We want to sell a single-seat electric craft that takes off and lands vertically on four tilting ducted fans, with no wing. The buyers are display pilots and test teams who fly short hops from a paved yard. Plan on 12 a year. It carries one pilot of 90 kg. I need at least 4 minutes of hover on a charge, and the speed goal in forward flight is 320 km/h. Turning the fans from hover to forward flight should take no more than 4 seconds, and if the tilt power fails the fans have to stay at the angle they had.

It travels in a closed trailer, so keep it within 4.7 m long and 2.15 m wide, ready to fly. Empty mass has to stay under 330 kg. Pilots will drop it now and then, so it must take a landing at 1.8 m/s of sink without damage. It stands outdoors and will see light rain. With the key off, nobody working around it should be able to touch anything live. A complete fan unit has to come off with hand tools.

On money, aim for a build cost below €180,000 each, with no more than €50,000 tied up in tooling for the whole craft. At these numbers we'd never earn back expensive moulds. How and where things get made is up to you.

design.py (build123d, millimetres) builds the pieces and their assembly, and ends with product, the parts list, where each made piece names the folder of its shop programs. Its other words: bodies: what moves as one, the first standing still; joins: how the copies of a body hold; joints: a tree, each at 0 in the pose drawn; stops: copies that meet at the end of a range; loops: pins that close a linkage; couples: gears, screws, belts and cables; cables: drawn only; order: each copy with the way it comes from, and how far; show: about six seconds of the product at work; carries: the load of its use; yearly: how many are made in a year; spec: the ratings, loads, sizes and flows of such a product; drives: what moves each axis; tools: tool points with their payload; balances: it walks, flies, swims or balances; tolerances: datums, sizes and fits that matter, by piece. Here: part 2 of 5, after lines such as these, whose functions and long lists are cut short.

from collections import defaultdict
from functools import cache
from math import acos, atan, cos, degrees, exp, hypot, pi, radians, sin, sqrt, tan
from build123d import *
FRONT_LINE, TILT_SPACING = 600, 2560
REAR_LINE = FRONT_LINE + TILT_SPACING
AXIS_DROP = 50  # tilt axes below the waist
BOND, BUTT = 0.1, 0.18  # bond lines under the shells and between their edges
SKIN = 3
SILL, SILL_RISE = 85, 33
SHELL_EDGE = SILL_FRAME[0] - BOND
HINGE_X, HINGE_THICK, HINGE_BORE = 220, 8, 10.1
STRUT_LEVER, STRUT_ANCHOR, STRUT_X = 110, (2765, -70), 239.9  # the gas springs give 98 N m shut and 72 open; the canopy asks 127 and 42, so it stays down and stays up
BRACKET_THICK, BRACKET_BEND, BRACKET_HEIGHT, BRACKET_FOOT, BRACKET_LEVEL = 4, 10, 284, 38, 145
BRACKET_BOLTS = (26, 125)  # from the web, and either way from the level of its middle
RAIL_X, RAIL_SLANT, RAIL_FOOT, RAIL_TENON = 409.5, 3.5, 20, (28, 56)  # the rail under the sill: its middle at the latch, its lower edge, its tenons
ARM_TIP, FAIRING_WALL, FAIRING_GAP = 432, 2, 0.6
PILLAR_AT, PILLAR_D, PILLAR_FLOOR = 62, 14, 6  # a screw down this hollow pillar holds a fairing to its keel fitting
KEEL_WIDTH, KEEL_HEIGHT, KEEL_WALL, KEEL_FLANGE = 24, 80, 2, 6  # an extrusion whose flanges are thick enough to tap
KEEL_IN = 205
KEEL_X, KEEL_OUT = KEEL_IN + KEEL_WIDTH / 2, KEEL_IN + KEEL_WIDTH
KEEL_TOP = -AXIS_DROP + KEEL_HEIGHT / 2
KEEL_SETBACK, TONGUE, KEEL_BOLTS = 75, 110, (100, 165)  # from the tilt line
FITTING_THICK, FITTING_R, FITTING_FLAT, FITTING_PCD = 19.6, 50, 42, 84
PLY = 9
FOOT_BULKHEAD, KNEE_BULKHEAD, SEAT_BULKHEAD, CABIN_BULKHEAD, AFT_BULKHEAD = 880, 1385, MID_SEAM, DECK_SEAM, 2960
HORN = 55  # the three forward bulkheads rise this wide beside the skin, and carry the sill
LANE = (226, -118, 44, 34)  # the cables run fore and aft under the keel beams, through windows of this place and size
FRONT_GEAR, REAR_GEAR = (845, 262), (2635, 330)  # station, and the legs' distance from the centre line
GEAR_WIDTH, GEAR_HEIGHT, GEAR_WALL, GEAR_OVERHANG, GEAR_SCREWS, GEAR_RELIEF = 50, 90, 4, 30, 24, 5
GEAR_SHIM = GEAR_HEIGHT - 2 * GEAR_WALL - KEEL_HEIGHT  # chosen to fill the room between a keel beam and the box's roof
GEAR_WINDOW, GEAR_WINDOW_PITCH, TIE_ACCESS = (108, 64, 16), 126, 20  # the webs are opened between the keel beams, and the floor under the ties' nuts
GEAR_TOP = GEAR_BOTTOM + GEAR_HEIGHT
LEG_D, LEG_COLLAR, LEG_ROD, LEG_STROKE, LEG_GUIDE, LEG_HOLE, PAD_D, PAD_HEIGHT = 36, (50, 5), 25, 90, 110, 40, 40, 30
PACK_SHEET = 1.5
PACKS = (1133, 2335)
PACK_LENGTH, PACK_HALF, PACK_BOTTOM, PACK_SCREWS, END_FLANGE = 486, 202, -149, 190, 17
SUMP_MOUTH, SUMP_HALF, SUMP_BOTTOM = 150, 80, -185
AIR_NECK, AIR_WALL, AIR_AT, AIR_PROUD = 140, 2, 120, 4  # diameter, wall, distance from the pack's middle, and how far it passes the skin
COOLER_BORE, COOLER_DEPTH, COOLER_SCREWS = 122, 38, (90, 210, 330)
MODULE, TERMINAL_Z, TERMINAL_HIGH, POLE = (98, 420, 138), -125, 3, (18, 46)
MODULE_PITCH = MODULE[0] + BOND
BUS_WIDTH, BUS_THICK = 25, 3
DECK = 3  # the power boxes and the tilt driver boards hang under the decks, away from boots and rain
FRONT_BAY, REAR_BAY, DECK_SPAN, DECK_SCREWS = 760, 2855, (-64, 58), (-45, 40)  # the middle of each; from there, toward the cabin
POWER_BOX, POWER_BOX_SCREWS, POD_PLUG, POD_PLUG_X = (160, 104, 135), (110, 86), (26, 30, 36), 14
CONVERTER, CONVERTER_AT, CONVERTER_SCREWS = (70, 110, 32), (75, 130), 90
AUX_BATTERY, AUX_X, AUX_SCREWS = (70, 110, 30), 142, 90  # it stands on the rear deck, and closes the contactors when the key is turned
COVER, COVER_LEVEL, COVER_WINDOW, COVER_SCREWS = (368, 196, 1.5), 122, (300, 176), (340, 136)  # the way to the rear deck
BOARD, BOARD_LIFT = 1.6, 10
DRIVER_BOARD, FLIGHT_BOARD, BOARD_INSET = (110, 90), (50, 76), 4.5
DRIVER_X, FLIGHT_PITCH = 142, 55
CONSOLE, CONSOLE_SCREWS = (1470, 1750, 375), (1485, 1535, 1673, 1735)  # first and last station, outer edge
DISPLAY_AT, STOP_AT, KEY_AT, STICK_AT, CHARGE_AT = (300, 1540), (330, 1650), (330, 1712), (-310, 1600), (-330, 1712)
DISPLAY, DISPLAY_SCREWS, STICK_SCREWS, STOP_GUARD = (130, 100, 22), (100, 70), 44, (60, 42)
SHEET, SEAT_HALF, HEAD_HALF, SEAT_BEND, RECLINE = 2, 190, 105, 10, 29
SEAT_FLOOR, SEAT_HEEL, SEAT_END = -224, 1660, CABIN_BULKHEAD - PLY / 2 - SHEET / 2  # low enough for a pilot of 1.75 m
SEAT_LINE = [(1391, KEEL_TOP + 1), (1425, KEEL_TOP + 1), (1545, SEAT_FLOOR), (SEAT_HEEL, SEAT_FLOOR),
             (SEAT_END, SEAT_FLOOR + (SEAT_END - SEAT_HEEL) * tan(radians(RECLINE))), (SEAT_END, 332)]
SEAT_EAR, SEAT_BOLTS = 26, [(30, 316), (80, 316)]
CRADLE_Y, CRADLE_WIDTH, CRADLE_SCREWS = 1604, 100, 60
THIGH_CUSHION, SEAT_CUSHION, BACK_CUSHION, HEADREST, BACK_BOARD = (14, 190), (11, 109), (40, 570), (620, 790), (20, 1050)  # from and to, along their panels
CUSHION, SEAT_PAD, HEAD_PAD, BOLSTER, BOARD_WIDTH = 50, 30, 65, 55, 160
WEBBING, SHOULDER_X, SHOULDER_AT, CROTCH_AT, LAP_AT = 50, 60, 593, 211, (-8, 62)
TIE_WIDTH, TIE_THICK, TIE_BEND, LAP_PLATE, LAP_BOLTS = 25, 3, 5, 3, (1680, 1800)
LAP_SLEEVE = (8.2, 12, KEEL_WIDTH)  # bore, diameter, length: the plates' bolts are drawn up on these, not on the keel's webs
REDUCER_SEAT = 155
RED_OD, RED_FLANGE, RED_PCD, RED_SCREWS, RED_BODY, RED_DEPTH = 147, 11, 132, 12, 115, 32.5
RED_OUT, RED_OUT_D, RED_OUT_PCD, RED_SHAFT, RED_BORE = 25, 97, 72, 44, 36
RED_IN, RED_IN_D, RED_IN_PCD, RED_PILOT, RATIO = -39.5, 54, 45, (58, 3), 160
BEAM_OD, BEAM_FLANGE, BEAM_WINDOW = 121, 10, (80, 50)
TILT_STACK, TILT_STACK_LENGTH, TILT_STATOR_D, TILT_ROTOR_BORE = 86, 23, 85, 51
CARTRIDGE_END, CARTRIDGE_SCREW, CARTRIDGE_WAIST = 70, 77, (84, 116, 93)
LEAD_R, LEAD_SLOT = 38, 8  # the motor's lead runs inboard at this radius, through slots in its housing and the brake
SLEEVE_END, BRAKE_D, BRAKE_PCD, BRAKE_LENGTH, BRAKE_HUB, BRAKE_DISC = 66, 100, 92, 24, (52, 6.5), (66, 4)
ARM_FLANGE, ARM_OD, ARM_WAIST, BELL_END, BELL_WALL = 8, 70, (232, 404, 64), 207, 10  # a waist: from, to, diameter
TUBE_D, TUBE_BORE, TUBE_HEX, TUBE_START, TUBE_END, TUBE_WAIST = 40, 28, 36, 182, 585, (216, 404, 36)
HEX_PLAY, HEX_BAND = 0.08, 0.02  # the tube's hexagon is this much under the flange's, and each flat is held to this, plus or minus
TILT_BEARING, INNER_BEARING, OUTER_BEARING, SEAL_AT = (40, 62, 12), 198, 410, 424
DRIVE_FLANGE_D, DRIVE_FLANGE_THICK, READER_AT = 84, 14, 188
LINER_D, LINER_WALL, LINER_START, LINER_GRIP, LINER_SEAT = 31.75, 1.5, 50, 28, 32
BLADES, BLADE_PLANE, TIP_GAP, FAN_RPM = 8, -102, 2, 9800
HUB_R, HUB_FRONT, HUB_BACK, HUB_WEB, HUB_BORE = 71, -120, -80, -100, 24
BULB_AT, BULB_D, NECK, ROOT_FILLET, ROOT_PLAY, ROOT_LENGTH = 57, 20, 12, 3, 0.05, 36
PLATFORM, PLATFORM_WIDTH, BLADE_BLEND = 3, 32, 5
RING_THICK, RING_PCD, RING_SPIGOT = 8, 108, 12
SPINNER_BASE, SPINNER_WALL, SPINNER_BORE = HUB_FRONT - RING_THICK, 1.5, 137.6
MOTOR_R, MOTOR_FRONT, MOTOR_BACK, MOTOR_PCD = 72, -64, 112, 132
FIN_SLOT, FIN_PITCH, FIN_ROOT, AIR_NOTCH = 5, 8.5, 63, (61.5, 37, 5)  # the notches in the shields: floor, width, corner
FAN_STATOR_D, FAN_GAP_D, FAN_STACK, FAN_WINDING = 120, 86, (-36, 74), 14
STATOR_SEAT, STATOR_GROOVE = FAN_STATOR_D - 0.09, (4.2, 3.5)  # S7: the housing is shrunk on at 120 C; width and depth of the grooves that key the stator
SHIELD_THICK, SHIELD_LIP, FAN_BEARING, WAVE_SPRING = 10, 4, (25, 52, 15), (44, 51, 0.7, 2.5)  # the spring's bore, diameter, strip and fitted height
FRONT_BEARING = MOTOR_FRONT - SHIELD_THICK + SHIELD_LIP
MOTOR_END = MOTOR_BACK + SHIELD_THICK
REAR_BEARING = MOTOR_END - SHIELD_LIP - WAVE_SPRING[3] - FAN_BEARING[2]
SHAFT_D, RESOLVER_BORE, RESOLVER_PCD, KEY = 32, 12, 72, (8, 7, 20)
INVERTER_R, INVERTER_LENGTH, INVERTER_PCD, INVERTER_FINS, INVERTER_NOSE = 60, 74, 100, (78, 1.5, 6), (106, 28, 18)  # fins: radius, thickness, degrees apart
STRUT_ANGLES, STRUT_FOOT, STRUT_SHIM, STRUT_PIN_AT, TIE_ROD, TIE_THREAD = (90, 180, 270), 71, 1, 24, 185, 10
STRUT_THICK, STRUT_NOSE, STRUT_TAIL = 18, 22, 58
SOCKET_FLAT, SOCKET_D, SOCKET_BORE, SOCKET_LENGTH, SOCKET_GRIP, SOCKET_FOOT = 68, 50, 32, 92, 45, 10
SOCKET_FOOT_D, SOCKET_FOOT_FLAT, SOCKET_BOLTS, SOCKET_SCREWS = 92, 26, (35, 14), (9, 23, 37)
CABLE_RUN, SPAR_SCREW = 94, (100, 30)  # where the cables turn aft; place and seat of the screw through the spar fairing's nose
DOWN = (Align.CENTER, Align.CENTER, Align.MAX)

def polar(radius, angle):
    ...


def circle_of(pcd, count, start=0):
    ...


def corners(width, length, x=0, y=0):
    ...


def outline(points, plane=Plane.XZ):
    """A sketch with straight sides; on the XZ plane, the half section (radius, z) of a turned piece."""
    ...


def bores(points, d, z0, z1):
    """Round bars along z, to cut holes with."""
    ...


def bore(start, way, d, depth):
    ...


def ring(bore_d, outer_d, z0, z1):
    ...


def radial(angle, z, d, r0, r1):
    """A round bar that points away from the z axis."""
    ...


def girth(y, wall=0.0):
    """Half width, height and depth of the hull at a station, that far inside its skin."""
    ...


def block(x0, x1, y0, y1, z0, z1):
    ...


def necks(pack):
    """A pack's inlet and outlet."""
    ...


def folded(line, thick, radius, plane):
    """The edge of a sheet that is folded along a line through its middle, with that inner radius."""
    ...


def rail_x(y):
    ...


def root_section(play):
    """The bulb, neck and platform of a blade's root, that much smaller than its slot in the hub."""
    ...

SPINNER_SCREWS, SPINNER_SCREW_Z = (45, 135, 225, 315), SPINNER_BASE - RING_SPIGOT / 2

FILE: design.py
# The socket lies along z from its foot, with x pointing aft.
SOCKET_OUTLINE = [(SOCKET_FOOT_D / 2, 0), (SOCKET_FOOT_D / 2, SOCKET_FOOT), (SOCKET_D / 2, SOCKET_FOOT), (SOCKET_D / 2, SOCKET_LENGTH - 0.5),
                  (SOCKET_D / 2 - 0.5, SOCKET_LENGTH), (TUBE_D / 2 + 1, SOCKET_LENGTH), (TUBE_D / 2, SOCKET_LENGTH - 1),
                  (TUBE_D / 2, SOCKET_LENGTH - SOCKET_GRIP), (SOCKET_BORE / 2, SOCKET_LENGTH - SOCKET_GRIP), (SOCKET_BORE / 2, 0)]
SOCKET_HOLES = corners(2 * SOCKET_BOLTS[0], 2 * SOCKET_BOLTS[1])
SOCKET_SPOT, SOCKET_WINDOW = 24, (16, 44, 28)  # seat of the tube screws; from, to and width of the cable window


def make_spar_socket():
    with BuildPart() as socket:
        revolve(outline(SOCKET_OUTLINE), Axis.Z)
        add(block(-50, 50, -SOCKET_FOOT_FLAT, SOCKET_FOOT_FLAT, 0, SOCKET_LENGTH), mode=Mode.INTERSECT)
        add(bores(SOCKET_HOLES, 6.6, 0, SOCKET_FOOT), mode=Mode.SUBTRACT)
        add([radial(0, SOCKET_LENGTH - at, 6.1, 0, 30) for at in SOCKET_SCREWS], mode=Mode.SUBTRACT)
        add([radial(0, SOCKET_LENGTH - at, 11, SOCKET_SPOT, 30) for at in SOCKET_SCREWS], mode=Mode.SUBTRACT)
        add(radial(180, SPAR_SCREW[0] - SOCKET_FLAT, 4, 0, 30), mode=Mode.SUBTRACT)  # M4, for the fairing
        with BuildSketch(Plane.YZ):
            with Locations((0, sum(SOCKET_WINDOW[:2]) / 2)):
                RectangleRounded(SOCKET_WINDOW[2], SOCKET_WINDOW[1] - SOCKET_WINDOW[0], 5)
        extrude(amount=30, mode=Mode.SUBTRACT)
    return socket.part


MOTOR_HOUSING_OUTLINE = [(MOTOR_R - 0.5, MOTOR_FRONT), (MOTOR_R, MOTOR_FRONT + 0.5), (MOTOR_R, MOTOR_BACK - 0.5), (MOTOR_R - 0.5, MOTOR_BACK),
                         (FAN_STATOR_D / 2 + 0.5, MOTOR_BACK), (FAN_STATOR_D / 2, MOTOR_BACK - 0.5), (FAN_STATOR_D / 2, FAN_STACK[1] + 3),
                         (FAN_STATOR_D / 2 - 2, FAN_STACK[1] + 3), (FAN_STATOR_D / 2 - 2, FAN_STACK[1]), (STATOR_SEAT / 2, FAN_STACK[1]),
                         (STATOR_SEAT / 2, FAN_STACK[0]), (FAN_STATOR_D / 2, FAN_STACK[0] - 1), (FAN_STATOR_D / 2, MOTOR_FRONT + 0.5), (FAN_STATOR_D / 2 + 0.5, MOTOR_FRONT)]
MOTOR_SCREWS, MOTOR_THREAD = circle_of(MOTOR_PCD, 8, 22.5), 14
STRUT_SEAT, SOCKET_SEAT = (-STRUT_NOSE - 2, STRUT_TAIL + 2), SOCKET_FOOT_D / 2 + 1
PIN_LENGTH, PIN_END = 24, FAN_STATOR_D / 2 - STATOR_GROOVE[1] + 0.5  # a strut's pin passes the housing's wall, and ends in a groove of the stator
FIN_SLOTS = [(k * FIN_PITCH, round(sqrt(FIN_ROOT**2 - max(0, abs(k) * FIN_PITCH - FIN_SLOT / 2) ** 2), 1)) for k in range(-2, 3)]  # offset, floor


def make_motor_housing():
    """The fan's air runs along the fins between the struts, and on through the inverter's: hover's 2 kW warm it by 70 K."""
    with BuildPart() as housing:
        revolve(outline(MOTOR_HOUSING_OUTLINE), Axis.Z)
        add(bores(MOTOR_SCREWS, 5, MOTOR_FRONT, MOTOR_FRONT + MOTOR_THREAD) + bores(MOTOR_SCREWS, 5, MOTOR_BACK - MOTOR_THREAD, MOTOR_BACK), mode=Mode.SUBTRACT)
        add(block(SOCKET_FLAT, 80, -40, 40, -SOCKET_SEAT, SOCKET_SEAT), mode=Mode.SUBTRACT)
        add([bore((SOCKET_FLAT, y, z), (-1, 0, 0), 6, 14) for z, y in SOCKET_HOLES], mode=Mode.SUBTRACT)
        for angle in STRUT_ANGLES:
            add(block(STRUT_FOOT, 80, -20, 20, *STRUT_SEAT).rotate(Axis.Z, angle), mode=Mode.SUBTRACT)
            add([radial(angle, 0, 6, 55, 75), radial(angle, STRUT_PIN_AT, 4, 55, 75)], mode=Mode.SUBTRACT)
        with BuildSketch(Plane.XY.offset(MOTOR_FRONT)):
            with PolarLocations(0, 4, 45):
                with Locations([(floor, offset) for offset, floor in FIN_SLOTS]):
                    Rectangle(20, FIN_SLOT, align=(Align.MIN, Align.CENTER))
        extrude(amount=MOTOR_BACK - MOTOR_FRONT, mode=Mode.SUBTRACT)
    return housing.part


# A shield lies along z from its outer face, toward the motor.
def shield_outline(seat, depth):
    return [(22, 0), (MOTOR_R - 0.5, 0), (MOTOR_R, 0.5), (MOTOR_R, SHIELD_THICK), (FAN_STATOR_D / 2 - 0.015, SHIELD_THICK),
            (FAN_STATOR_D / 2 - 0.015, SHIELD_THICK + 1.5), (FAN_STATOR_D / 2 - 0.5, SHIELD_THICK + 2), (32, SHIELD_THICK + 2), (32, depth),
            (FAN_BEARING[1] / 2 + 0.5, depth), (seat, depth - 0.5), (seat, SHIELD_LIP), (22, SHIELD_LIP)]


SHIELD_DEPTH = SHIELD_LIP + FAN_BEARING[2] + 1
SHIELD_OUTLINE = shield_outline(FAN_BEARING[1] / 2 - 0.01, SHIELD_DEPTH)  # N7: the front bearing locates the shaft and takes the thrust
REAR_SHIELD_OUTLINE = shield_outline(FAN_BEARING[1] / 2 + 0.015, SHIELD_DEPTH + WAVE_SPRING[3])  # G7: the rear one slides, and a wave spring preloads both
LEAD_PORT, LEAD_PORT_R, LEAD_ANGLES = 20, 48, (-32, 32)
LEAD_PORTS = [polar(LEAD_PORT_R, a) for a in LEAD_ANGLES]
RESOLVER_SCREWS, INVERTER_SCREWS, COUNTERBORE = circle_of(RESOLVER_PCD, 3), circle_of(INVERTER_PCD, 3, 60), 5.5


def shield(section):
    """The notches in its rim leave the housing's fin slots open at that end."""
    floor, width, radius = AIR_NOTCH
    with BuildPart() as disc:
        revolve(outline(section), Axis.Z)
        add(bores(MOTOR_SCREWS, 5.5, 0, SHIELD_THICK) + bores(MOTOR_SCREWS, 9.5, 0, COUNTERBORE), mode=Mode.SUBTRACT)
        with BuildSketch():
            with PolarLocations(floor + width / 2, 4, 45):
                RectangleRounded(width, width, radius)
        extrude(amount=SHIELD_THICK, mode=Mode.SUBTRACT)
    return disc.part


def make_end_shield():
    return shield(SHIELD_OUTLINE)


def make_rear_shield():
    web = SHIELD_THICK + 2
    with BuildPart() as disc:
        add(shield(REAR_SHIELD_OUTLINE))
        add(bores(RESOLVER_SCREWS, 4, 0, SHIELD_DEPTH + WAVE_SPRING[3]) + bores(INVERTER_SCREWS, 5, 0, web) + bores(LEAD_PORTS, LEAD_PORT, 0, web), mode=Mode.SUBTRACT)
    return disc.part


SHAFT_FRONT, SHAFT_BACK, SEAT_R = HUB_WEB - 31, MOTOR_END + 16, FAN_BEARING[0] / 2 + 0.005
KEY_Z = (HUB_WEB + FRONT_BEARING) / 2
FAN_SHAFT_OUTLINE = [(0, SHAFT_FRONT), (9, SHAFT_FRONT), (10, SHAFT_FRONT + 1), (10, HUB_WEB - 2), (8.8, HUB_WEB - 2), (8.8, HUB_WEB + 1),
                     (HUB_BORE / 2 - 0.5, HUB_WEB + 1), (HUB_BORE / 2 - 0.015, HUB_WEB + 1.5), (HUB_BORE / 2 - 0.015, FRONT_BEARING + 0.5),
                     (SEAT_R, FRONT_BEARING + 1.5), (SEAT_R, FRONT_BEARING + FAN_BEARING[2]), (15.5, FRONT_BEARING + FAN_BEARING[2]),
                     (15.5, FAN_STACK[0] - 1), (SHAFT_D / 2 - 0.025, FAN_STACK[0]), (SHAFT_D / 2 - 0.025, FAN_STACK[1]), (18, FAN_STACK[1]), (18, FAN_STACK[1] + 5),
                     (15.5, FAN_STACK[1] + 8), (15.5, REAR_BEARING), (SEAT_R, REAR_BEARING), (SEAT_R, MOTOR_END + 1.5), (SEAT_R - 0.5, MOTOR_END + 2),
                     (RESOLVER_BORE / 2 - 0.015, MOTOR_END + 2), (RESOLVER_BORE / 2 - 0.015, SHAFT_BACK - 0.5), (RESOLVER_BORE / 2 - 0.5, SHAFT_BACK), (0, SHAFT_BACK)]
KEY_FLOOR = HUB_BORE / 2 - 4  # keyway to DIN 6885


def key_section(x):
    with BuildSketch(Plane.YZ.offset(x)) as section:
        with Locations((0, KEY_Z)):
            SlotOverall(KEY[2], KEY[0], rotation=90)
    return section.sketch


def make_fan_shaft():
    with BuildPart() as shaft:
        revolve(outline(FAN_SHAFT_OUTLINE), Axis.Z)
        extrude(key_section(KEY_FLOOR), amount=10, mode=Mode.SUBTRACT)
    return shaft.part


HUB_POCKET_R = 43
HUB_OUTLINE = [(HUB_POCKET_R + 0.5, HUB_FRONT), (HUB_R - 0.5, HUB_FRONT), (HUB_R, HUB_FRONT + 0.5), (HUB_R, HUB_BACK - 0.5), (HUB_R - 0.5, HUB_BACK),
               (19, HUB_BACK), (19, FRONT_BEARING - 2.5), (16.5, FRONT_BEARING), (HUB_BORE / 2 + 0.5, FRONT_BEARING), (HUB_BORE / 2, FRONT_BEARING - 0.5),
               (HUB_BORE / 2, HUB_WEB), (HUB_POCKET_R, HUB_WEB), (HUB_POCKET_R, HUB_FRONT + 0.5)]
RING_SCREWS, RING_THREAD, KEYWAY_TOP = circle_of(RING_PCD, BLADES, 180 / BLADES), 15, HUB_BORE / 2 + 3.3
# The blades are paired by their moment. Each wheel is then balanced with its spinner, in two planes, to 15 g mm (G 2.5):
# trim screws go into as many of the tapped holes in the clamp ring and in the hub's back as that takes
TRIM_HOLES, TRIM_THREAD, TRIM_SCREW = circle_of(RING_PCD, BLADES), 12, 6


def make_fan_hub():
    with BuildPart() as hub:
        revolve(outline(HUB_OUTLINE), Axis.Z)
        with BuildSketch(Plane.XY.offset(HUB_FRONT)):
            with PolarLocations(0, BLADES):
                add(root_section(0))
        extrude(amount=ROOT_LENGTH, mode=Mode.SUBTRACT)
        add(bores(RING_SCREWS, 5, HUB_FRONT, HUB_FRONT + RING_THREAD) + bores(RING_SCREWS, 6, HUB_BACK - TRIM_THREAD, HUB_BACK), mode=Mode.SUBTRACT)
        add(block(0, KEYWAY_TOP, -KEY[0] / 2, KEY[0] / 2, HUB_WEB, FRONT_BEARING), mode=Mode.SUBTRACT)
    return hub.part


RING_FRONT, RING_SPIGOT_R = SPINNER_BASE - RING_SPIGOT, SPINNER_BORE / 2 - 0.02
CLAMP_RING_OUTLINE = [(61, RING_FRONT), (RING_SPIGOT_R - 0.5, RING_FRONT), (RING_SPIGOT_R, RING_FRONT + 0.5), (RING_SPIGOT_R, SPINNER_BASE),
                      (HUB_R + PLATFORM + 1, SPINNER_BASE), (HUB_R + PLATFORM + 2, SPINNER_BASE + 1), (HUB_R + PLATFORM + 2, HUB_FRONT), (HUB_POCKET_R - 0.045, HUB_FRONT),
                      (HUB_POCKET_R - 0.045, HUB_FRONT + 2.5), (HUB_POCKET_R - 0.5, HUB_FRONT + 3), (39, HUB_FRONT + 3), (39, SPINNER_BASE), (61, SPINNER_BASE)]


def make_clamp_ring():
    """It shuts the blades' roots in and carries the spinner."""
    with BuildPart() as ring:
        revolve(outline(CLAMP_RING_OUTLINE), Axis.Z)
        add(bores(RING_SCREWS, 5.5, SPINNER_BASE, HUB_FRONT) + bores(TRIM_HOLES, 6, SPINNER_BASE, HUB_FRONT), mode=Mode.SUBTRACT)
        add([radial(a, SPINNER_SCREW_Z, 4, 59, 70) for a in SPINNER_SCREWS], mode=Mode.SUBTRACT)
    return ring.part


# ---------------------------------------------------------------- Tilt drive

RED_TOP, OUTPUT_FACE, INPUT_FACE = REDUCER_SEAT + RED_FLANGE, REDUCER_SEAT + RED_OUT, REDUCER_SEAT + RED_IN
RED_HOLES, OUTPUT_HOLES, INPUT_HOLES = circle_of(RED_PCD, RED_SCREWS), circle_of(RED_OUT_PCD, RED_SCREWS), circle_of(RED_IN_PCD, 6)
BEAM_HALF = [(RED_BODY / 2 - 2, CARTRIDGE_END), (RED_BODY / 2, CARTRIDGE_END), (RED_BODY / 2, REDUCER_SEAT - 1), (RED_BODY / 2 + 1, REDUCER_SEAT),
             (RED_OD / 2, REDUCER_SEAT), (RED_OD / 2, REDUCER_SEAT - BEAM_FLANGE), (BEAM_OD / 2, REDUCER_SEAT - BEAM_FLANGE)]
BEAM_OUTLINE = BEAM_HALF + [(r, -z) for r, z in BEAM_HALF[::-1]]


def make_cross_beam():
    """It joins the two reducers of a tilt line and houses their motors; x points toward the cabin."""
    with BuildPart() as beam:
        revolve(outline(BEAM_OUTLINE), Axis.Z)
        for way in (-1, 1):
            add(bores(RED_HOLES, 5, way * (REDUCER_SEAT - BEAM_FLANGE), way * REDUCER_SEAT), mode=Mode.SUBTRACT)
            add(radial(0, way * CARTRIDGE_SCREW, 5.5, 50, 65), mode=Mode.SUBTRACT)
        with BuildSketch(Plane.YZ):
            RectangleRounded(BEAM_WINDOW[1], BEAM_WINDOW[0], 10)
        extrude(amount=70, mode=Mode.SUBTRACT)
    return beam.part


def waist(first, last, d, shoulder):
    return [(shoulder, first), (d / 2, first), (d / 2, last), (shoulder, last)]


CARTRIDGE_TOP, CARTRIDGE_R = REDUCER_SEAT - RED_DEPTH - 0.1, RED_BODY / 2 - 0.05
CARTRIDGE_OUTLINE = [(28, CARTRIDGE_END), (CARTRIDGE_R - 0.5, CARTRIDGE_END), (CARTRIDGE_R, CARTRIDGE_END + 0.5), *waist(*CARTRIDGE_WAIST, CARTRIDGE_R), (CARTRIDGE_R, CARTRIDGE_TOP),
                     (TILT_STATOR_D / 2 + 0.5, CARTRIDGE_TOP), (TILT_STATOR_D / 2 + 0.025, CARTRIDGE_TOP - 0.5), (TILT_STATOR_D / 2 + 0.025, TILT_STACK),
                     (TILT_STATOR_D / 2 - 1.2, TILT_STACK), (TILT_STATOR_D / 2 - 1.2, CARTRIDGE_END + 4), (28, CARTRIDGE_END + 4)]
BRAKE_HOLES, BRAKE_THREAD = circle_of(BRAKE_PCD, 3, 60), 10


def make_tilt_motor_housing():
    """The stator's plug passes its bore, and the lead is laid into the slot."""
    with BuildPart() as housing:
        revolve(outline(CARTRIDGE_OUTLINE), Axis.Z)
        add(bores(BRAKE_HOLES, 4, CARTRIDGE_END, CARTRIDGE_END + BRAKE_THREAD), mode=Mode.SUBTRACT)
        add(radial(0, CARTRIDGE_SCREW, 5, 38, 60), mode=Mode.SUBTRACT)
        with BuildSketch(Plane.XY.offset(CARTRIDGE_END)):
            SlotCenterPoint((LEAD_R - 10, 0), (LEAD_R, 0), LEAD_SLOT)
        extrude(amount=4.5, mode=Mode.SUBTRACT)
    return housing.part


ROTOR_TOP, SLEEVE_R = TILT_STACK + TILT_STACK_LENGTH + 2, TILT_ROTOR_BORE / 2 - 0.015
SLEEVE_OUTLINE = [(RED_BORE / 2, SLEEVE_END), (SLEEVE_R - 0.4, SLEEVE_END), (SLEEVE_R, SLEEVE_END + 0.4), (SLEEVE_R, ROTOR_TOP), (30, ROTOR_TOP), (30, INPUT_FACE + 3),
                  (RED_IN_D / 2 + 0.4, INPUT_FACE + 3), (RED_IN_D / 2 + 0.01, INPUT_FACE + 2.6), (RED_IN_D / 2 + 0.01, INPUT_FACE), (RED_BORE / 2, INPUT_FACE)]


def make_rotor_sleeve():
    with BuildPart() as sleeve:
        revolve(outline(SLEEVE_OUTLINE), Axis.Z)
        add(bores(INPUT_HOLES, 4.3, SLEEVE_END, INPUT_FACE), mode=Mode.SUBTRACT)
    return sleeve.part


SEAT_62 = TILT_BEARING[1] / 2 - 0.01  # N7
ARM_HOUSING_OUTLINE = [(RED_BODY / 2 + 1, RED_TOP), (RED_OD / 2, RED_TOP), (RED_OD / 2, RED_TOP + ARM_FLANGE), (BEAM_OD / 2, RED_TOP + ARM_FLANGE), (BEAM_OD / 2, BELL_END - 2),
                       (BEAM_OD / 2 - 2, BELL_END), (ARM_OD / 2 - 0.045, BELL_END), *waist(*ARM_WAIST, ARM_OD / 2 - 0.045),
                       (ARM_OD / 2 - 0.045, ARM_TIP - 1), (ARM_OD / 2 - 1, ARM_TIP), (SEAT_62 + 0.6, ARM_TIP),
                       (SEAT_62, ARM_TIP - 1), (SEAT_62, OUTER_BEARING), (29, OUTER_BEARING), (29, INNER_BEARING + TILT_BEARING[2]), (SEAT_62, INNER_BEARING + TILT_BEARING[2]),
                       (SEAT_62, BELL_END - BELL_WALL + 0.5), (SEAT_62 + 0.5, BELL_END - BELL_WALL), (54, BELL_END - BELL_WALL), (54, OUTPUT_FACE),
                       (RED_BODY / 2 + 0.01, OUTPUT_FACE), (RED_BODY / 2 + 0.01, RED_TOP + 1)]
FITTING_HOLES = [polar(FITTING_PCD / 2, a) for a in (0, 48, 132, 180, 228, 312)]


def make_arm_housing():
    with BuildPart() as housing:
        revolve(outline(ARM_HOUSING_OUTLINE), Axis.Z)
        add(bores(RED_HOLES, 5.5, RED_TOP, RED_TOP + ARM_FLANGE), mode=Mode.SUBTRACT)
        add(bores(FITTING_HOLES, 5, BELL_END - BELL_WALL, BELL_END), mode=Mode.SUBTRACT)
        add(radial(0, READER_AT, 12, 50, 62), mode=Mode.SUBTRACT)  # M12 x 1, for the encoder's reader
    return housing.part


TUBE_SEAT, TUBE_SLIP, HEX_END = TUBE_D / 2 + 0.005, TUBE_D / 2 - 0.045, OUTPUT_FACE + DRIVE_FLANGE_THICK + 0.5
CLIP_GROOVE = (18.75, INNER_BEARING - 1.85)  # DIN 471 40 x 1.75
TUBE_OUTLINE = [(LINER_SEAT / 2, TUBE_START), (TUBE_SEAT - 0.8, TUBE_START), (TUBE_SEAT, TUBE_START + 0.8), (TUBE_SEAT, CLIP_GROOVE[1]), CLIP_GROOVE, (CLIP_GROOVE[0], INNER_BEARING),
                (TUBE_SEAT, INNER_BEARING), (TUBE_SEAT, INNER_BEARING + TILT_BEARING[2]), (22, INNER_BEARING + TILT_BEARING[2]), *waist(*TUBE_WAIST, 22), (22, OUTER_BEARING),
                (TUBE_SEAT, OUTER_BEARING), (TUBE_SEAT, SEAL_AT + 9), (TUBE_SLIP, SEAL_AT + 10), (TUBE_SLIP, TUBE_END - 1.5), (TUBE_SLIP - 0.8, TUBE_END), (TUBE_BORE / 2, TUBE_END),
                (TUBE_BORE / 2, TUBE_START + LINER_GRIP), (LINER_SEAT / 2, TUBE_START + LINER_GRIP)]
TUBE_SCREWS = [TUBE_END - SOCKET_GRIP + at for at in SOCKET_SCREWS]
HEX_FLAT = (TUBE_HEX - HEX_PLAY) / 2


def tube_hexagon():
    with BuildSketch() as hexagon:
        RegularPolygon(HEX_FLAT, 6, major_radius=False)
    return hexagon.sketch


def make_tilt_tube():
    """A hexagon takes the reducer's torque; x points aft."""
    with BuildPart() as tube:
        revolve(outline(TUBE_OUTLINE), Axis.Z)
        with BuildSketch(Plane.XY.offset(TUBE_START)):
            Circle(TUBE_D)
            add(tube_hexagon(), mode=Mode.SUBTRACT)
        extrude(amount=HEX_END - TUBE_START, mode=Mode.SUBTRACT)
        add([radial(0, z, 6, 10, 25) for z in TUBE_SCREWS], mode=Mode.SUBTRACT)
    return tube.part


FLANGE_TOP, FLANGE_SEAT = OUTPUT_FACE + DRIVE_FLANGE_THICK, OUTPUT_FACE + 5.5
PILOT_R, PILOT_END = RED_PILOT[0] / 2 - 0.01, OUTPUT_FACE - RED_PILOT[1] + 0.5
DRIVE_FLANGE_OUTLINE = [(23.5, PILOT_END), (PILOT_R - 0.4, PILOT_END), (PILOT_R, PILOT_END + 0.4), (PILOT_R, OUTPUT_FACE), (DRIVE_FLANGE_D / 2 + 2, OUTPUT_FACE),
                        (DRIVE_FLANGE_D / 2 + 2, OUTPUT_FACE + 2), (DRIVE_FLANGE_D / 2 - 0.015, OUTPUT_FACE + 2), (DRIVE_FLANGE_D / 2 - 0.015, FLANGE_TOP - 0.5),
                        (DRIVE_FLANGE_D / 2 - 0.5, FLANGE_TOP), (TUBE_HEX / 2 + 1.3, FLANGE_TOP), (TUBE_HEX / 2 - 0.2, FLANGE_TOP - 1.5),
                        (TUBE_HEX / 2 - 0.2, OUTPUT_FACE + 1.5), (23.5, OUTPUT_FACE + 1.5)]


def make_drive_flange():
    """Its spigot centres it in the reducer's output; a cone leads the tube into its hexagon."""
    with BuildPart() as flange:
        revolve(outline(DRIVE_FLANGE_OUTLINE), Axis.Z)
        with BuildSketch(Plane.XY.offset(OUTPUT_FACE)):
            RegularPolygon(TUBE_HEX / 2, 6, major_radius=False)
        extrude(amount=DRIVE_FLANGE_THICK, mode=Mode.SUBTRACT)
        add(bores(OUTPUT_HOLES, 5.5, OUTPUT_FACE, FLANGE_TOP) + bores(OUTPUT_HOLES, 9.5, FLANGE_SEAT, FLANGE_TOP), mode=Mode.SUBTRACT)
    return flange.part


def make_cable_liner():
    """It keeps the cables off the spinning bore of the reducer."""
    return ring(LINER_D - 2 * LINER_WALL, LINER_D, LINER_START, TUBE_START + LINER_GRIP)


# ---------------------------------------------------------------- Frame

TONGUE_HALF, FITTING_SEAT = KEEL_HEIGHT / 2 - KEEL_FLANGE - 0.2, FITTING_THICK - 7


def fitting_section():
    with BuildSketch() as section:
        Circle(FITTING_R)
        Rectangle(2 * FITTING_R, 2 * FITTING_FLAT, mode=Mode.INTERSECT)
        Rectangle(KEEL_SETBACK + TONGUE, 2 * TONGUE_HALF, align=(Align.MIN, Align.CENTER))
        fillet(section.vertices().filter_by(lambda v: v.X > 30), 7)
    return section.sketch


FITTING_WINDOW = (sum(KEEL_BOLTS) / 2, 40)


def make_keel_fitting():
    """An eye on the arm housing, with a tongue that plugs the keel beam."""
    with BuildPart() as fitting:
        extrude(fitting_section(), amount=FITTING_THICK)
        add(bores([(0, 0)], ARM_OD, 0, FITTING_THICK) + bores([(FITTING_WINDOW[0], 0)], FITTING_WINDOW[1], 0, FITTING_THICK), mode=Mode.SUBTRACT)
        add(bores(FITTING_HOLES, 5.5, 0, FITTING_THICK) + bores(FITTING_HOLES, 9.5, FITTING_SEAT, FITTING_THICK), mode=Mode.SUBTRACT)
        add(bores([(x, 0) for x in KEEL_BOLTS], 8.2, 0, FITTING_THICK) + bores([(PILLAR_AT, 0)], 5, 0, FITTING_THICK), mode=Mode.SUBTRACT)
    return fitting.part


KEEL_START, KEEL_END = FRONT_LINE + KEEL_SETBACK, REAR_LINE - KEEL_SETBACK
KEEL_BOLT_YS = [FRONT_LINE + at for at in KEEL_BOLTS] + [REAR_LINE - at for at in KEEL_BOLTS]
KEEL_CROSS_HOLES = [(y, 0, 8.2) for y in KEEL_BOLT_YS] + [(y, 0, LAP_SLEEVE[1] + 0.1) for y in LAP_BOLTS] + [(STRUT_ANCHOR[0], STRUT_ANCHOR[1] + AXIS_DROP, 8.2)]
SEAT_SCREW_Y = SEAT_LINE[0][0] + SEAT_EAR / 2
KEEL_TAPS = ([y for at in DECK_SCREWS for y in (FRONT_BAY + at, REAR_BAY - at)] + [y + k * PACK_SCREWS for y in PACKS for k in (-1, 0, 1)]
             + [SEAT_SCREW_Y, *CONSOLE_SCREWS, CRADLE_Y - CRADLE_SCREWS / 2, CRADLE_Y + CRADLE_SCREWS / 2])
KEEL_WEB_HOLE, KEEL_WEB_HOLES = 40, [y + k * 80 for y in PACKS for k in range(-2, 3)]
GEAR_TAPS = [y + way * GEAR_SCREWS / 2 for y, _ in (FRONT_GEAR, REAR_GEAR) for way in (-1, 1)]


def make_keel_beam():
    with BuildPart() as keel:
        with BuildSketch(Plane.XZ.offset(-KEEL_END)):
            Rectangle(KEEL_WIDTH, KEEL_HEIGHT)
            Rectangle(KEEL_WIDTH - 2 * KEEL_WALL, KEEL_HEIGHT - 2 * KEEL_FLANGE, mode=Mode.SUBTRACT)
        extrude(amount=KEEL_END - KEEL_START)
        add([bore((-20, y, z), (1, 0, 0), d, 40) for y, z, d in KEEL_CROSS_HOLES], mode=Mode.SUBTRACT)
        add([bore((-20, y, 0), (1, 0, 0), KEEL_WEB_HOLE, 40) for y in KEEL_WEB_HOLES], mode=Mode.SUBTRACT)
        add(bores([(0, y) for y in KEEL_TAPS], 5, 30, 50) + bores([(0, y) for y in GEAR_TAPS], 6, -50, 50), mode=Mode.SUBTRACT)
    return keel.part


def both_sides(points):
    return [(side * x, y) for x, y in points for side in (-1, 1)]


HINGE_WEB = HINGE_X - 1
HINGE_BOLTS = [(HINGE_WEB - BRACKET_BOLTS[0], BRACKET_LEVEL + way * BRACKET_BOLTS[1]) for way in (-1, 1)]
COVER_BOLTS = [(COVER_SCREWS[0] / 2, COVER_LEVEL + way * COVER_SCREWS[1] / 2) for way in (-1, 1)]
CONVERTER_HOLES = [(0, way * CONVERTER_SCREWS / 2) for way in (-1, 1)]
CONVERTER_BOLTS = [(CONVERTER_AT[0], CONVERTER_AT[1] + z) for _, z in CONVERTER_HOLES]
SEAT_REST = SEAT_FLOOR + (SEAT_BULKHEAD - PLY / 2 - SEAT_HEEL) * tan(radians(RECLINE)) - (SHEET / 2 + PLY) / cos(radians(RECLINE)) - 0.05  # under the back board
INSERT_PILOT = 7.5

# station: height of the top edge (None: all round), windows (x, z, width, height), round holes (x, z, diameter)
BULKHEADS = {
    FOOT_BULKHEAD: (60, [(0, TERMINAL_Z, 340, 44), LANE], [(100, -25, 90)]),
    KNEE_BULKHEAD: (10, [(0, -140, 350, 140), LANE], [(300, -80, 70)]),
    SEAT_BULKHEAD: (10, [(0, SEAT_REST + 150, 2 * SEAT_HALF + 4, 300), (0, -200, 240, 50), LANE], [(325, -90, 100)]),
    CABIN_BULKHEAD: (None, [(0, -135, 350, 150), (HINGE_X + 15, 140, 36, 280), (0, COVER_LEVEL, *COVER_WINDOW), (SHOULDER_X, GEAR_TOP + 3, TIE_WIDTH + 7, 12), LANE],
                     [(335, 40, 90), *((*p, 6.6) for p in HINGE_BOLTS), *((*p, INSERT_PILOT) for p in SEAT_BOLTS + COVER_BOLTS)]),
    AFT_BULKHEAD: (None, [(0, 45, 360, 360)], [(250, 80, 70)]),
}


def bulkhead_section(y):
    """Its edge clears the tapering skin by the bond line, at the narrower face."""
    top, windows, holes = BULKHEADS[y]
    half, high, deep = (min(pair) for pair in zip(girth(y - PLY / 2, SKIN + BOND), girth(y + PLY / 2, SKIN + BOND)))
    with BuildSketch() as section:
        with BuildLine():
            add([Edge.make_ellipse(half, high, start_angle=0, end_angle=180), Edge.make_ellipse(half, deep, start_angle=180, end_angle=360)])
        make_face()
        if top:
            with Locations((0, top)):
                RectangleRounded(2 * round(half - HORN), 500, 12, align=(Align.CENTER, Align.MIN), mode=Mode.SUBTRACT)
            with Locations((0, SILL + SHELL_EDGE)):
                Rectangle(1000, 500, align=(Align.CENTER, Align.MIN), mode=Mode.SUBTRACT)
        if y in (KNEE_BULKHEAD, SEAT_BULKHEAD):
            with Locations(both_sides([(rail_x(y), sum(RAIL_TENON) / 2)])):
                Rectangle(PLY + 0.8, RAIL_TENON[1] - RAIL_TENON[0] + 0.2, mode=Mode.SUBTRACT)
        with Locations(both_sides([(KEEL_X, -AXIS_DROP)])):
            Rectangle(KEEL_WIDTH + 0.4, KEEL_HEIGHT + 0.4, mode=Mode.SUBTRACT)
        for x, z, width, height in windows:
            with Locations(list({(x, z), (-x, z)})):
                RectangleRounded(width, height, 2 if width > 2 * SEAT_HALF or height < 24 else 12, mode=Mode.SUBTRACT)
        for x, z, d in holes:
            with Locations(list({(x, z), (-x, z)})):
                Circle(d / 2, mode=Mode.SUBTRACT)
    return section.sketch


def plate(section, thick):
    with BuildPart() as part:
        extrude(section, amount=thick, dir=(0, 0, 1))
    return part.part


def make_foot_bulkhead():
    return plate(bulkhead_section(FOOT_BULKHEAD), PLY)


def make_knee_bulkhead():
    return plate(bulkhead_section(KNEE_BULKHEAD), PLY)


def make_seat_bulkhead():
    return plate(bulkhead_section(SEAT_BULKHEAD), PLY)


def make_cabin_bulkhead():
    return plate(bulkhead_section(CABIN_BULKHEAD), PLY)


def make_aft_bulkhead():
    return plate(bulkhead_section(AFT_BULKHEAD), PLY)


def make_service_cover():
    """It carries the converters; y points up from the waist."""
    with BuildSketch() as cover:
        with Locations((0, COVER_LEVEL)):
            RectangleRounded(*COVER[:2], 8)
        with Locations(both_sides(COVER_BOLTS + CONVERTER_BOLTS)):
            Circle(2.75, mode=Mode.SUBTRACT)
    return plate(cover.sketch, COVER[2])


KEEL_WINDOW = (KEEL_WIDTH + 0.4, KEEL_HEIGHT + GEAR_SHIM)
KEEL_WINDOWS = both_sides([(KEEL_X, GEAR_HEIGHT / 2)])
GEAR_HOLES, TIE_HOLES = corners(2 * KEEL_X, GEAR_SCREWS), both_sides([(SHOULDER_X, 0)])


def keel_window():
    """Its corners are relieved for those of the keel beam."""
    with BuildSketch() as window:
        Rectangle(*KEEL_WINDOW)
        with GridLocations(0, KEEL_WINDOW[1] - GEAR_RELIEF, 1, 2):
            SlotCenterToCenter(KEEL_WINDOW[0], GEAR_RELIEF)
    return window.sketch


def gear_beam(gear, holes=()):
    """The keel beams pass through it. Floor and roof are both screwed to them, and so take the drag on a foot; z points up from its underside."""
    with BuildPart() as beam:
        with BuildSketch(Plane.YZ):
            with Locations((0, GEAR_HEIGHT / 2)):
                Rectangle(GEAR_WIDTH, GEAR_HEIGHT)
                Rectangle(GEAR_WIDTH - 2 * GEAR_WALL, GEAR_HEIGHT - 2 * GEAR_WALL, mode=Mode.SUBTRACT)
        extrude(amount=gear[1] + GEAR_OVERHANG, both=True)
        with BuildSketch(Plane.XZ):
            with Locations(KEEL_WINDOWS):
                add(keel_window())
            with Locations([(k * GEAR_WINDOW_PITCH, GEAR_HEIGHT / 2) for k in (-1, 0, 1)]):
                RectangleRounded(*GEAR_WINDOW)
        extrude(amount=GEAR_WIDTH, both=True, mode=Mode.SUBTRACT)
        add(bores(both_sides([(gear[1], 0)]), LEG_D + 0.1, 0, GEAR_HEIGHT) + bores([*GEAR_HOLES, *holes], 6.6, 0, GEAR_HEIGHT) + bores(holes, TIE_ACCESS, 0, GEAR_WALL), mode=Mode.SUBTRACT)
    return beam.part


def make_front_gear_beam():
    return gear_beam(FRONT_GEAR)


def make_rear_gear_beam():
    return gear_beam(REAR_GEAR, TIE_HOLES)


def make_gear_shim():
    with BuildSketch() as shim:
        Rectangle(KEEL_WIDTH, GEAR_WIDTH)
        with GridLocations(0, GEAR_SCREWS, 1, 2):
            Circle(3.3, mode=Mode.SUBTRACT)
    return plate(shim.sketch, GEAR_SHIM)


# ---------------------------------------------------------------- Batteries, decks and seat

PACK_EDGE, PACK_BEND, PACK_IN = KEEL_OUT + 2, 3, PACK_HALF - PACK_SHEET
TRAY_TOP, PACK_FLOOR, LID_TOP = KEEL_TOP + PACK_SHEET, PACK_BOTTOM + PACK_SHEET, KEEL_TOP + 2 * PACK_SHEET
TRAY_LINE = [(-x, z + PACK_SHEET / 2) for x, z in ((PACK_EDGE, KEEL_TOP), (PACK_HALF - PACK_SHEET / 2, KEEL_TOP), (PACK_HALF - PACK_SHEET / 2, PACK_BOTTOM),
                                                   (SUMP_MOUTH, PACK_BOTTOM), (SUMP_HALF, SUMP_BOTTOM))]
TRAY_LINE += [(-x, z) for x, z in TRAY_LINE[::-1]]
END_Y = (PACK_LENGTH - PACK_SHEET) / 2
END_LINE = [(END_Y, SUMP_BOTTOM), (END_Y, TRAY_TOP - PACK_SHEET / 2), (PACK_LENGTH / 2 - END_FLANGE, TRAY_TOP - PACK_SHEET / 2)]
PACK_HOLES = both_sides([(KEEL_X, k * PACK_SCREWS) for k in (-1, 0, 1)])
MODULE_XS = [(k - 1.5) * MODULE_PITCH for k in range(4)]
PACK_PORT, PACK_PORTS = 25, [(MODULE_XS[0], "Pole"), (MODULE_XS[3], "Pole"), (70, "Monitor")]  # both poles and the monitor's lead


def make_battery_tray():
    """The modules stand on its two ledges, over an air sump."""
    with BuildPart() as tray:
        extrude(folded(TRAY_LINE, PACK_SHEET, PACK_BEND, Plane.XZ), amount=PACK_LENGTH / 2, both=True)
        add(bores(PACK_HOLES, 5.5, KEEL_TOP, 0) + bores(necks(0), AIR_NECK - 2 * AIR_WALL, SUMP_BOTTOM, PACK_BOTTOM), mode=Mode.SUBTRACT)
    return tray.part


def tray_room(top):
    """The inside of the tray's section, up to that height."""
    with BuildSketch() as room:
        with Locations((0, top)):
            Rectangle(2 * PACK_IN, top - SUMP_BOTTOM, align=(Align.CENTER, Align.MAX))
        add(folded(TRAY_LINE, PACK_SHEET, PACK_BEND, Plane.XY), mode=Mode.SUBTRACT)
    return room.faces().sort_by(SortBy.AREA)[-1]


def pack_end(ports):
    """An end wall that is welded into the tray; the lid is bedded on its flange."""
    with BuildPart() as wall:
        extrude(folded(END_LINE, PACK_SHEET, PACK_BEND, Plane.YZ), amount=PACK_IN, both=True)
        extrude(Plane.XZ * tray_room(TRAY_TOP), amount=PACK_LENGTH, both=True, mode=Mode.INTERSECT)
        for x, _ in ports:
            add(bore((x, END_Y - 2, TERMINAL_Z), (0, 1, 0), PACK_PORT, 4), mode=Mode.SUBTRACT)
    return wall.part


def make_pole_wall():
    return pack_end(PACK_PORTS)


def make_end_wall():
    return pack_end([])


def make_sump_baffle():
    """It parts the inlet from the outlet, and carries the two inner modules."""
    return plate(tray_room(PACK_FLOOR - BOND), PACK_SHEET)


def make_battery_lid():
    """It is bedded all round in fire-resistant sealant."""
    with BuildSketch() as lid:
        RectangleRounded(2 * PACK_EDGE, PACK_LENGTH, 3)
        with Locations(PACK_HOLES):
            Circle(2.75, mode=Mode.SUBTRACT)
    return plate(lid.sketch, PACK_SHEET)


def neck_cut(y):
    """Length and mitre of the air neck at that station, whose end follows the belly."""
    fore, aft = (girth(y + way * AIR_NECK / 2)[2] for way in (-1, 1))
    return round(girth(y)[2] + SUMP_BOTTOM + AIR_PROUD), round(degrees(atan((aft - fore) / AIR_NECK)), 1)


COOLER_TOP = 2  # under the sump
COOLER_LEVEL = COOLER_TOP + COOLER_DEPTH / 2


def air_neck(y, fan):
    """z points down from the sump and x aft."""
    length, mitre = neck_cut(y)
    with BuildPart() as neck:
        add(ring(AIR_NECK - 2 * AIR_WALL, AIR_NECK, 0, length + 10))
        split(bisect_by=Plane(Pos(0, 0, length) * Rot(0, -mitre, 0)), keep=Keep.BOTTOM)
        for angle in COOLER_SCREWS if fan else []:
            add(radial(angle, COOLER_LEVEL, 4.5, 60, 80), mode=Mode.SUBTRACT)
    return neck.part


def make_front_inlet():
    return air_neck(PACKS[0] - AIR_AT, False)


def make_front_outlet():
    return air_neck(PACKS[0] + AIR_AT, True)


def make_rear_inlet():
    return air_neck(PACKS[1] - AIR_AT, False)


def make_rear_outlet():
    return air_neck(PACKS[1] + AIR_AT, True)


def make_bus_bar():
    with BuildPart() as bar:
        with BuildSketch():
            SlotCenterToCenter(MODULE_PITCH, BUS_WIDTH)
            with GridLocations(MODULE_PITCH, 0, 2, 1):
                Circle(3.3, mode=Mode.SUBTRACT)
        extrude(amount=BUS_THICK)
    return bar.part


def board_holes(size, x=0, y=0):
    return corners(size[0] - 2 * BOARD_INSET, size[1] - 2 * BOARD_INSET, x, y)


# On a deck, y points toward the cabin from the middle of its bay.
DRIVERS, FLIGHT_BOARDS = [(-DRIVER_X, 0), (DRIVER_X, 0)], [(k * FLIGHT_PITCH, 0) for k in (-1, 0, 1)]
DRIVER_POSTS = [p for at in DRIVERS for p in board_holes(DRIVER_BOARD, *at)]
FLIGHT_POSTS = [p for at in FLIGHT_BOARDS for p in board_holes(FLIGHT_BOARD, *at)]
POWER_BOX_HOLES, DECK_HOLES = corners(*POWER_BOX_SCREWS), both_sides([(KEEL_X, y) for y in DECK_SCREWS])
AUX_HOLES = [(0, way * AUX_SCREWS / 2) for way in (-1, 1)]
AUX_BOLTS = [(AUX_X, y) for _, y in AUX_HOLES]


def deck_section(posts, holes=()):
    with BuildSketch() as deck:
        with Locations((0, sum(DECK_SPAN) / 2)):
            RectangleRounded(2 * KEEL_OUT, DECK_SPAN[1] - DECK_SPAN[0], 8)
        with Locations([*DECK_HOLES, *POWER_BOX_HOLES, *holes]):
            Circle(2.75, mode=Mode.SUBTRACT)
        with Locations(posts):
            Circle(2.1, mode=Mode.SUBTRACT)  # for self-clinching standoffs
    return deck.sketch


def make_front_deck():
    return plate(deck_section(DRIVER_POSTS), DECK)


def make_rear_deck():
    return plate(deck_section(DRIVER_POSTS + FLIGHT_POSTS, AUX_BOLTS), DECK)


DISPLAY_HOLES, STICK_HOLES = corners(*DISPLAY_SCREWS, *DISPLAY_AT), corners(STICK_SCREWS, STICK_SCREWS, *STICK_AT)


def console_section(side):
    first, last, edge = CONSOLE
    with BuildSketch() as console:
        with Locations((side * (KEEL_IN + edge) / 2, (first + last) / 2)):
            RectangleRounded(edge - KEEL_IN, last - first, 6)
        with Locations((side * KEEL_IN, CRADLE_Y)):
            RectangleRounded(2 * KEEL_WIDTH + 4, CRADLE_WIDTH + 4, 2, mode=Mode.SUBTRACT)
        with Locations([(side * KEEL_X, y) for y in CONSOLE_SCREWS]):
            Circle(2.75, mode=Mode.SUBTRACT)
        with Locations(DISPLAY_HOLES if side > 0 else STICK_HOLES):
            Circle(2.25, mode=Mode.SUBTRACT)
        with Locations([DISPLAY_AT, STOP_AT, KEY_AT] if side > 0 else [STICK_AT, CHARGE_AT]):
            Circle(22.3 / 2, mode=Mode.SUBTRACT)  # IEC 60947-5-1 panel holes
    return console.sketch


def make_port_console():
    return plate(console_section(1), DECK)


def make_starboard_console():
    return plate(console_section(-1), DECK)


def board_section(size):
    with BuildSketch() as board:
        RectangleRounded(*size, 3)
        with Locations(board_holes(size)):
            Circle(1.6, mode=Mode.SUBTRACT)
    return board.sketch


def make_tilt_driver_board():
    return plate(board_section(DRIVER_BOARD), BOARD)


def make_flight_board():
    return plate(board_section(FLIGHT_BOARD), BOARD)


def seat_panel(index):
    """The upper face of a panel of the seat pan; y runs aft along it from its front corner."""
    (y0, z0), (y1, z1) = SEAT_LINE[index:index + 2]
    way = Vector(0, y1 - y0, z1 - z0).normalized()
    normal = Vector(0, -way.Z, way.Y)
    return Plane(origin=Vector(0, y0, z0) + normal * SHEET / 2, x_dir=(1, 0, 0), z_dir=normal)


THIGH, FLOOR, BACK = (seat_panel(index) for index in (1, 2, 3))
SEAT_WAIST = (505, 635)  # the back narrows between these, toward the headrest
SEAT_WINDOW, SEAT_WINDOWS = (66, 120), both_sides([(124, y) for y in (130, 275, 420)])  # under the back cushion
SHOULDER_ANCHORS, LAP_ANCHOR = both_sides([(SHOULDER_X, SHOULDER_AT)]), BACK.from_local_coords((0, *LAP_AT))
CRADLE_BEND = 3
CRADLE_IN = KEEL_IN - CRADLE_BEND - SHEET
CRADLE_LINE = [(-KEEL_OUT, KEEL_TOP + SHEET / 2), (-CRADLE_IN - SHEET / 2, KEEL_TOP + SHEET / 2), (-CRADLE_IN - SHEET / 2, SEAT_FLOOR - SHEET)]
CRADLE_LINE += [(-x, z) for x, z in CRADLE_LINE[::-1]]


def make_seat_pan():
    with BuildPart() as pan:
        extrude(folded(SEAT_LINE, SHEET, SEAT_BEND, Plane.YZ), amount=SEAT_HALF, both=True)
        add(block(-KEEL_OUT, KEEL_OUT, SEAT_LINE[0][0], SEAT_LINE[0][0] + SEAT_EAR, KEEL_TOP, KEEL_TOP + SHEET))
        for side in (-1, 1):
            shoulder = [(side * SEAT_HALF, SEAT_WAIST[0]), (side * HEAD_HALF, SEAT_WAIST[1]), (side * HEAD_HALF, 1200), (side * 250, 1200), (side * 250, SEAT_WAIST[0])]
            extrude(outline(shoulder, BACK), amount=100, both=True, mode=Mode.SUBTRACT)
        with BuildSketch(BACK):
            with Locations(SEAT_WINDOWS):
                RectangleRounded(*SEAT_WINDOW, 20)
        extrude(amount=-SHEET, mode=Mode.SUBTRACT)
        add(bores(both_sides([(KEEL_X, SEAT_SCREW_Y)]), 5.5, -20, 0) + [bore(THIGH.from_local_coords((0, CROTCH_AT, 1)), -THIGH.z_dir, 5.5, 5)], mode=Mode.SUBTRACT)
        add([bore(BACK.from_local_coords((*at, 1)), -BACK.z_dir, 6.6, 5) for at in SHOULDER_ANCHORS], mode=Mode.SUBTRACT)
        add([bore((x, CABIN_BULKHEAD, z), (0, -1, 0), 5.5, 10) for x, z in both_sides(SEAT_BOLTS)], mode=Mode.SUBTRACT)
    return pan.part


def make_back_board():
    """Bonded under the seat's back, it bridges from the seat bulkhead to the cabin bulkhead."""
    with BuildSketch() as board:
        with Locations((0, sum(BACK_BOARD) / 2)):
            RectangleRounded(BOARD_WIDTH, BACK_BOARD[1] - BACK_BOARD[0], 10)
        with Locations(SHOULDER_ANCHORS):
            Circle(3.3, mode=Mode.SUBTRACT)
    return plate(board.sketch, PLY)


def make_seat_cradle():
    """It hangs between the keel beams, and carries the seat's floor."""
    with BuildPart() as cradle:
        extrude(folded(CRADLE_LINE, SHEET, CRADLE_BEND, Plane.XZ), amount=CRADLE_WIDTH / 2, both=True)
        add(bores(corners(2 * KEEL_X, CRADLE_SCREWS), 5.5, KEEL_TOP, 0), mode=Mode.SUBTRACT)
        add(bore(LAP_ANCHOR - (KEEL_IN, CRADLE_Y, 0), (1, 0, 0), 8.4, 2 * KEEL_IN), mode=Mode.SUBTRACT)
    return cradle.part


LAP_HOLES = [(LAP_ANCHOR.Y, LAP_ANCHOR.Z), *((y, -AXIS_DROP) for y in LAP_BOLTS)]
TIE_LINE = [tuple(BACK.from_local_coords((0, SHOULDER_AT + way, -SHEET - PLY - TIE_THICK / 2)))[1:] for way in (-14, 20)]
TIE_LINE += [(y, GEAR_TOP + TIE_THICK / 2) for y in (CABIN_BULKHEAD - 12, REAR_GEAR[0] + 15)]


def make_lap_plate():
    """x points aft and y up."""
    with BuildSketch() as gusset:
        Polygon(*LAP_HOLES[::-1], align=None)
        offset(amount=15)
        with Locations(LAP_HOLES):
            Circle(4.2, mode=Mode.SUBTRACT)
    return plate(gusset.sketch, LAP_PLATE)


def make_lap_sleeve():
    return ring(*LAP_SLEEVE[:2], 0, LAP_SLEEVE[2])


def make_harness_tie():
    with BuildPart() as tie:
        extrude(folded(TIE_LINE, TIE_THICK, TIE_BEND, Plane.YZ), amount=TIE_WIDTH / 2, both=True)
        add([bore(BACK.from_local_coords((0, SHOULDER_AT, 0)), -BACK.z_dir, 6.6, 20), *bores([(0, REAR_GEAR[0])], 6.6, GEAR_TOP, 10)], mode=Mode.SUBTRACT)
    return tie.part


def cushion(edge, thick, bolster=0):
    """A pad of self-skinning foam; between bolsters its middle is sunken."""
    with BuildPart() as pad:
        with BuildSketch() as base:
            Polygon(*edge, *[(-x, y) for x, y in edge[::-1]], align=None)
            fillet(base.vertices(), 28)
        extrude(amount=thick, taper=8)
        fillet(pad.faces().sort_by(Axis.Z)[-1].edges(), 14)
        if bolster:
            with BuildSketch(Plane.XY.offset(thick)):
                with Locations((0, (edge[0][1] + edge[-1][1]) / 2)):
                    RectangleRounded(2 * (SEAT_HALF - bolster), edge[-1][1] - edge[0][1] - 2 * bolster, 45)
            extrude(amount=-14, taper=55, mode=Mode.SUBTRACT)
    return pad.part


def make_thigh_cushion():
    return cushion([(SEAT_HALF, y) for y in THIGH_CUSHION], CUSHION)


def make_seat_cushion():
    return cushion([(SEAT_HALF, y) for y in SEAT_CUSHION], SEAT_PAD)


def make_back_cushion():
    return cushion([(SEAT_HALF, BACK_CUSHION[0]), (SEAT_HALF, SEAT_WAIST[0] - 10), (SEAT_HALF - 48, BACK_CUSHION[1])], CUSHION, BOLSTER)


def make_headrest():
    """A tapered panel is sunk in its face."""
    with BuildPart() as pad:
        add(cushion([(HEAD_HALF + 10, HEADREST[0]), (HEAD_HALF - 10, HEADREST[1])], HEAD_PAD))
        with BuildSketch(Plane.XY.offset(HEAD_PAD)) as panel:
            with Locations((0, sum(HEADREST) / 2 + 10)):
                Trapezoid(130, 70, 78)
            fillet(panel.vertices(), 18)
        extrude(amount=-10, taper=35, mode=Mode.SUBTRACT)
    return pad.part


# ---------------------------------------------------------------- Bought parts

HEAD_D = {3: 5.5, 4: 7, 5: 8.5, 6: 10, 8: 13}
NUT_SIZE = {5: (8, 6.2), 6: (10, 7), 8: (13, 9.2), 20: (30, 24), 22: (27, 4), LEG_D: (46, 8)}
WASHER, WASHER_M8 = (6.4, 12, 1.6), (8.4, 16, 1.6)
PITCH = {3: 0.5, 4: 0.7, 5: 0.8, 6: 1, 8: 1.25, 12: 1, 22: 1, LEG_D: 1.5}
SHOULDER = {8: (13, 5.5, 4.58, 2.6, 11), 10: (16, 7, 6.25, 2.8, 13)}  # head, its height, neck, its length, thread


def screw_body(head, socket, depth):
    with BuildPart() as screw:
        revolve(outline(head), Axis.Z)
        top = max(z for _, z in head)
        with BuildSketch(Plane.XY.offset(top)):
            RegularPolygon(socket / 2, 6, major_radius=False)
        extrude(amount=-depth, mode=Mode.SUBTRACT)
    return screw.part


@cache
def make_cap_screw(d, length):
    return screw_body([(0, -length), (d / 2, -length), (d / 2, 0), (HEAD_D[d] / 2, 0), (HEAD_D[d] / 2, d), (0, d)], 0.8 * d, d / 2)


def make_button_screw(length):
    return screw_body([(0, -length), (2, -length), (2, 0), (3.8, 0), (3.4, 0.9), (1.9, 2.2), (0, 2.2)], 2.5, 1.3)


def make_countersunk_screw(length):
    return screw_body([(0, -length), (2, -length), (2, -2.48), (4.48, 0), (0, 0)], 2.5, 1.5)


def make_trim_screw():
    return screw_body([(0, -TRIM_SCREW), (2, -TRIM_SCREW), (3, 1 - TRIM_SCREW), (3, 0), (0, 0)], 3, 2)


def make_shoulder_screw(d, length):
    """ISO 7379; it stands on the end of its shoulder."""
    head, high, neck, relief, tip = SHOULDER[d]
    r = d / 2
    return screw_body([(0, -tip), (r - 1.6, -tip), (r - 1, 0.6 - tip), (r - 1, -relief), (neck / 2, -relief), (neck / 2, 0), (r - 0.25, 0), (r, 0.25), (r, length - 2), (0.94 * r, length - 2),
                       (0.94 * r, length), (head / 2, length), (head / 2, length + high - 0.5), (head / 2 - 0.5, length + high), (0, length + high)], r, 0.6 * high)


def make_nut(d):
    flats, height = NUT_SIZE[d]
    with BuildPart() as nut:
        with BuildSketch():
            RegularPolygon(flats / 2, 6, major_radius=False)
            Circle(d / 2, mode=Mode.SUBTRACT)
        extrude(amount=height)
    return nut.part


def make_wood_insert():
    """Its flange lies on z = 0, on the side of the wood that is away from the screw's head."""
    with BuildPart() as insert:
        revolve(outline([(2.5, -8.8), (3.55, -8.8), (5, -7.5), (5, 0), (6, 0), (6, 1.2), (2.5, 1.2)]), Axis.Z)
        with BuildSketch(Plane.XY.offset(1.2)):
            RegularPolygon(2.6, 6, major_radius=False)
        extrude(amount=-3.5, mode=Mode.SUBTRACT)
    return insert.part


def make_spring_pin():
    d, wall, length = 4, 0.8, PIN_LENGTH
    with BuildPart() as pin:
        Cylinder(d / 2, length, align=DOWN)
        chamfer(pin.edges().filter_by(GeomType.CIRCLE), 0.75, wall / 2)
        Cylinder(d / 2 - wall, length, align=DOWN, mode=Mode.SUBTRACT)
        add(block(-0.24, 0.24, -d, 0, -length, 0), mode=Mode.SUBTRACT)
    return pin.part
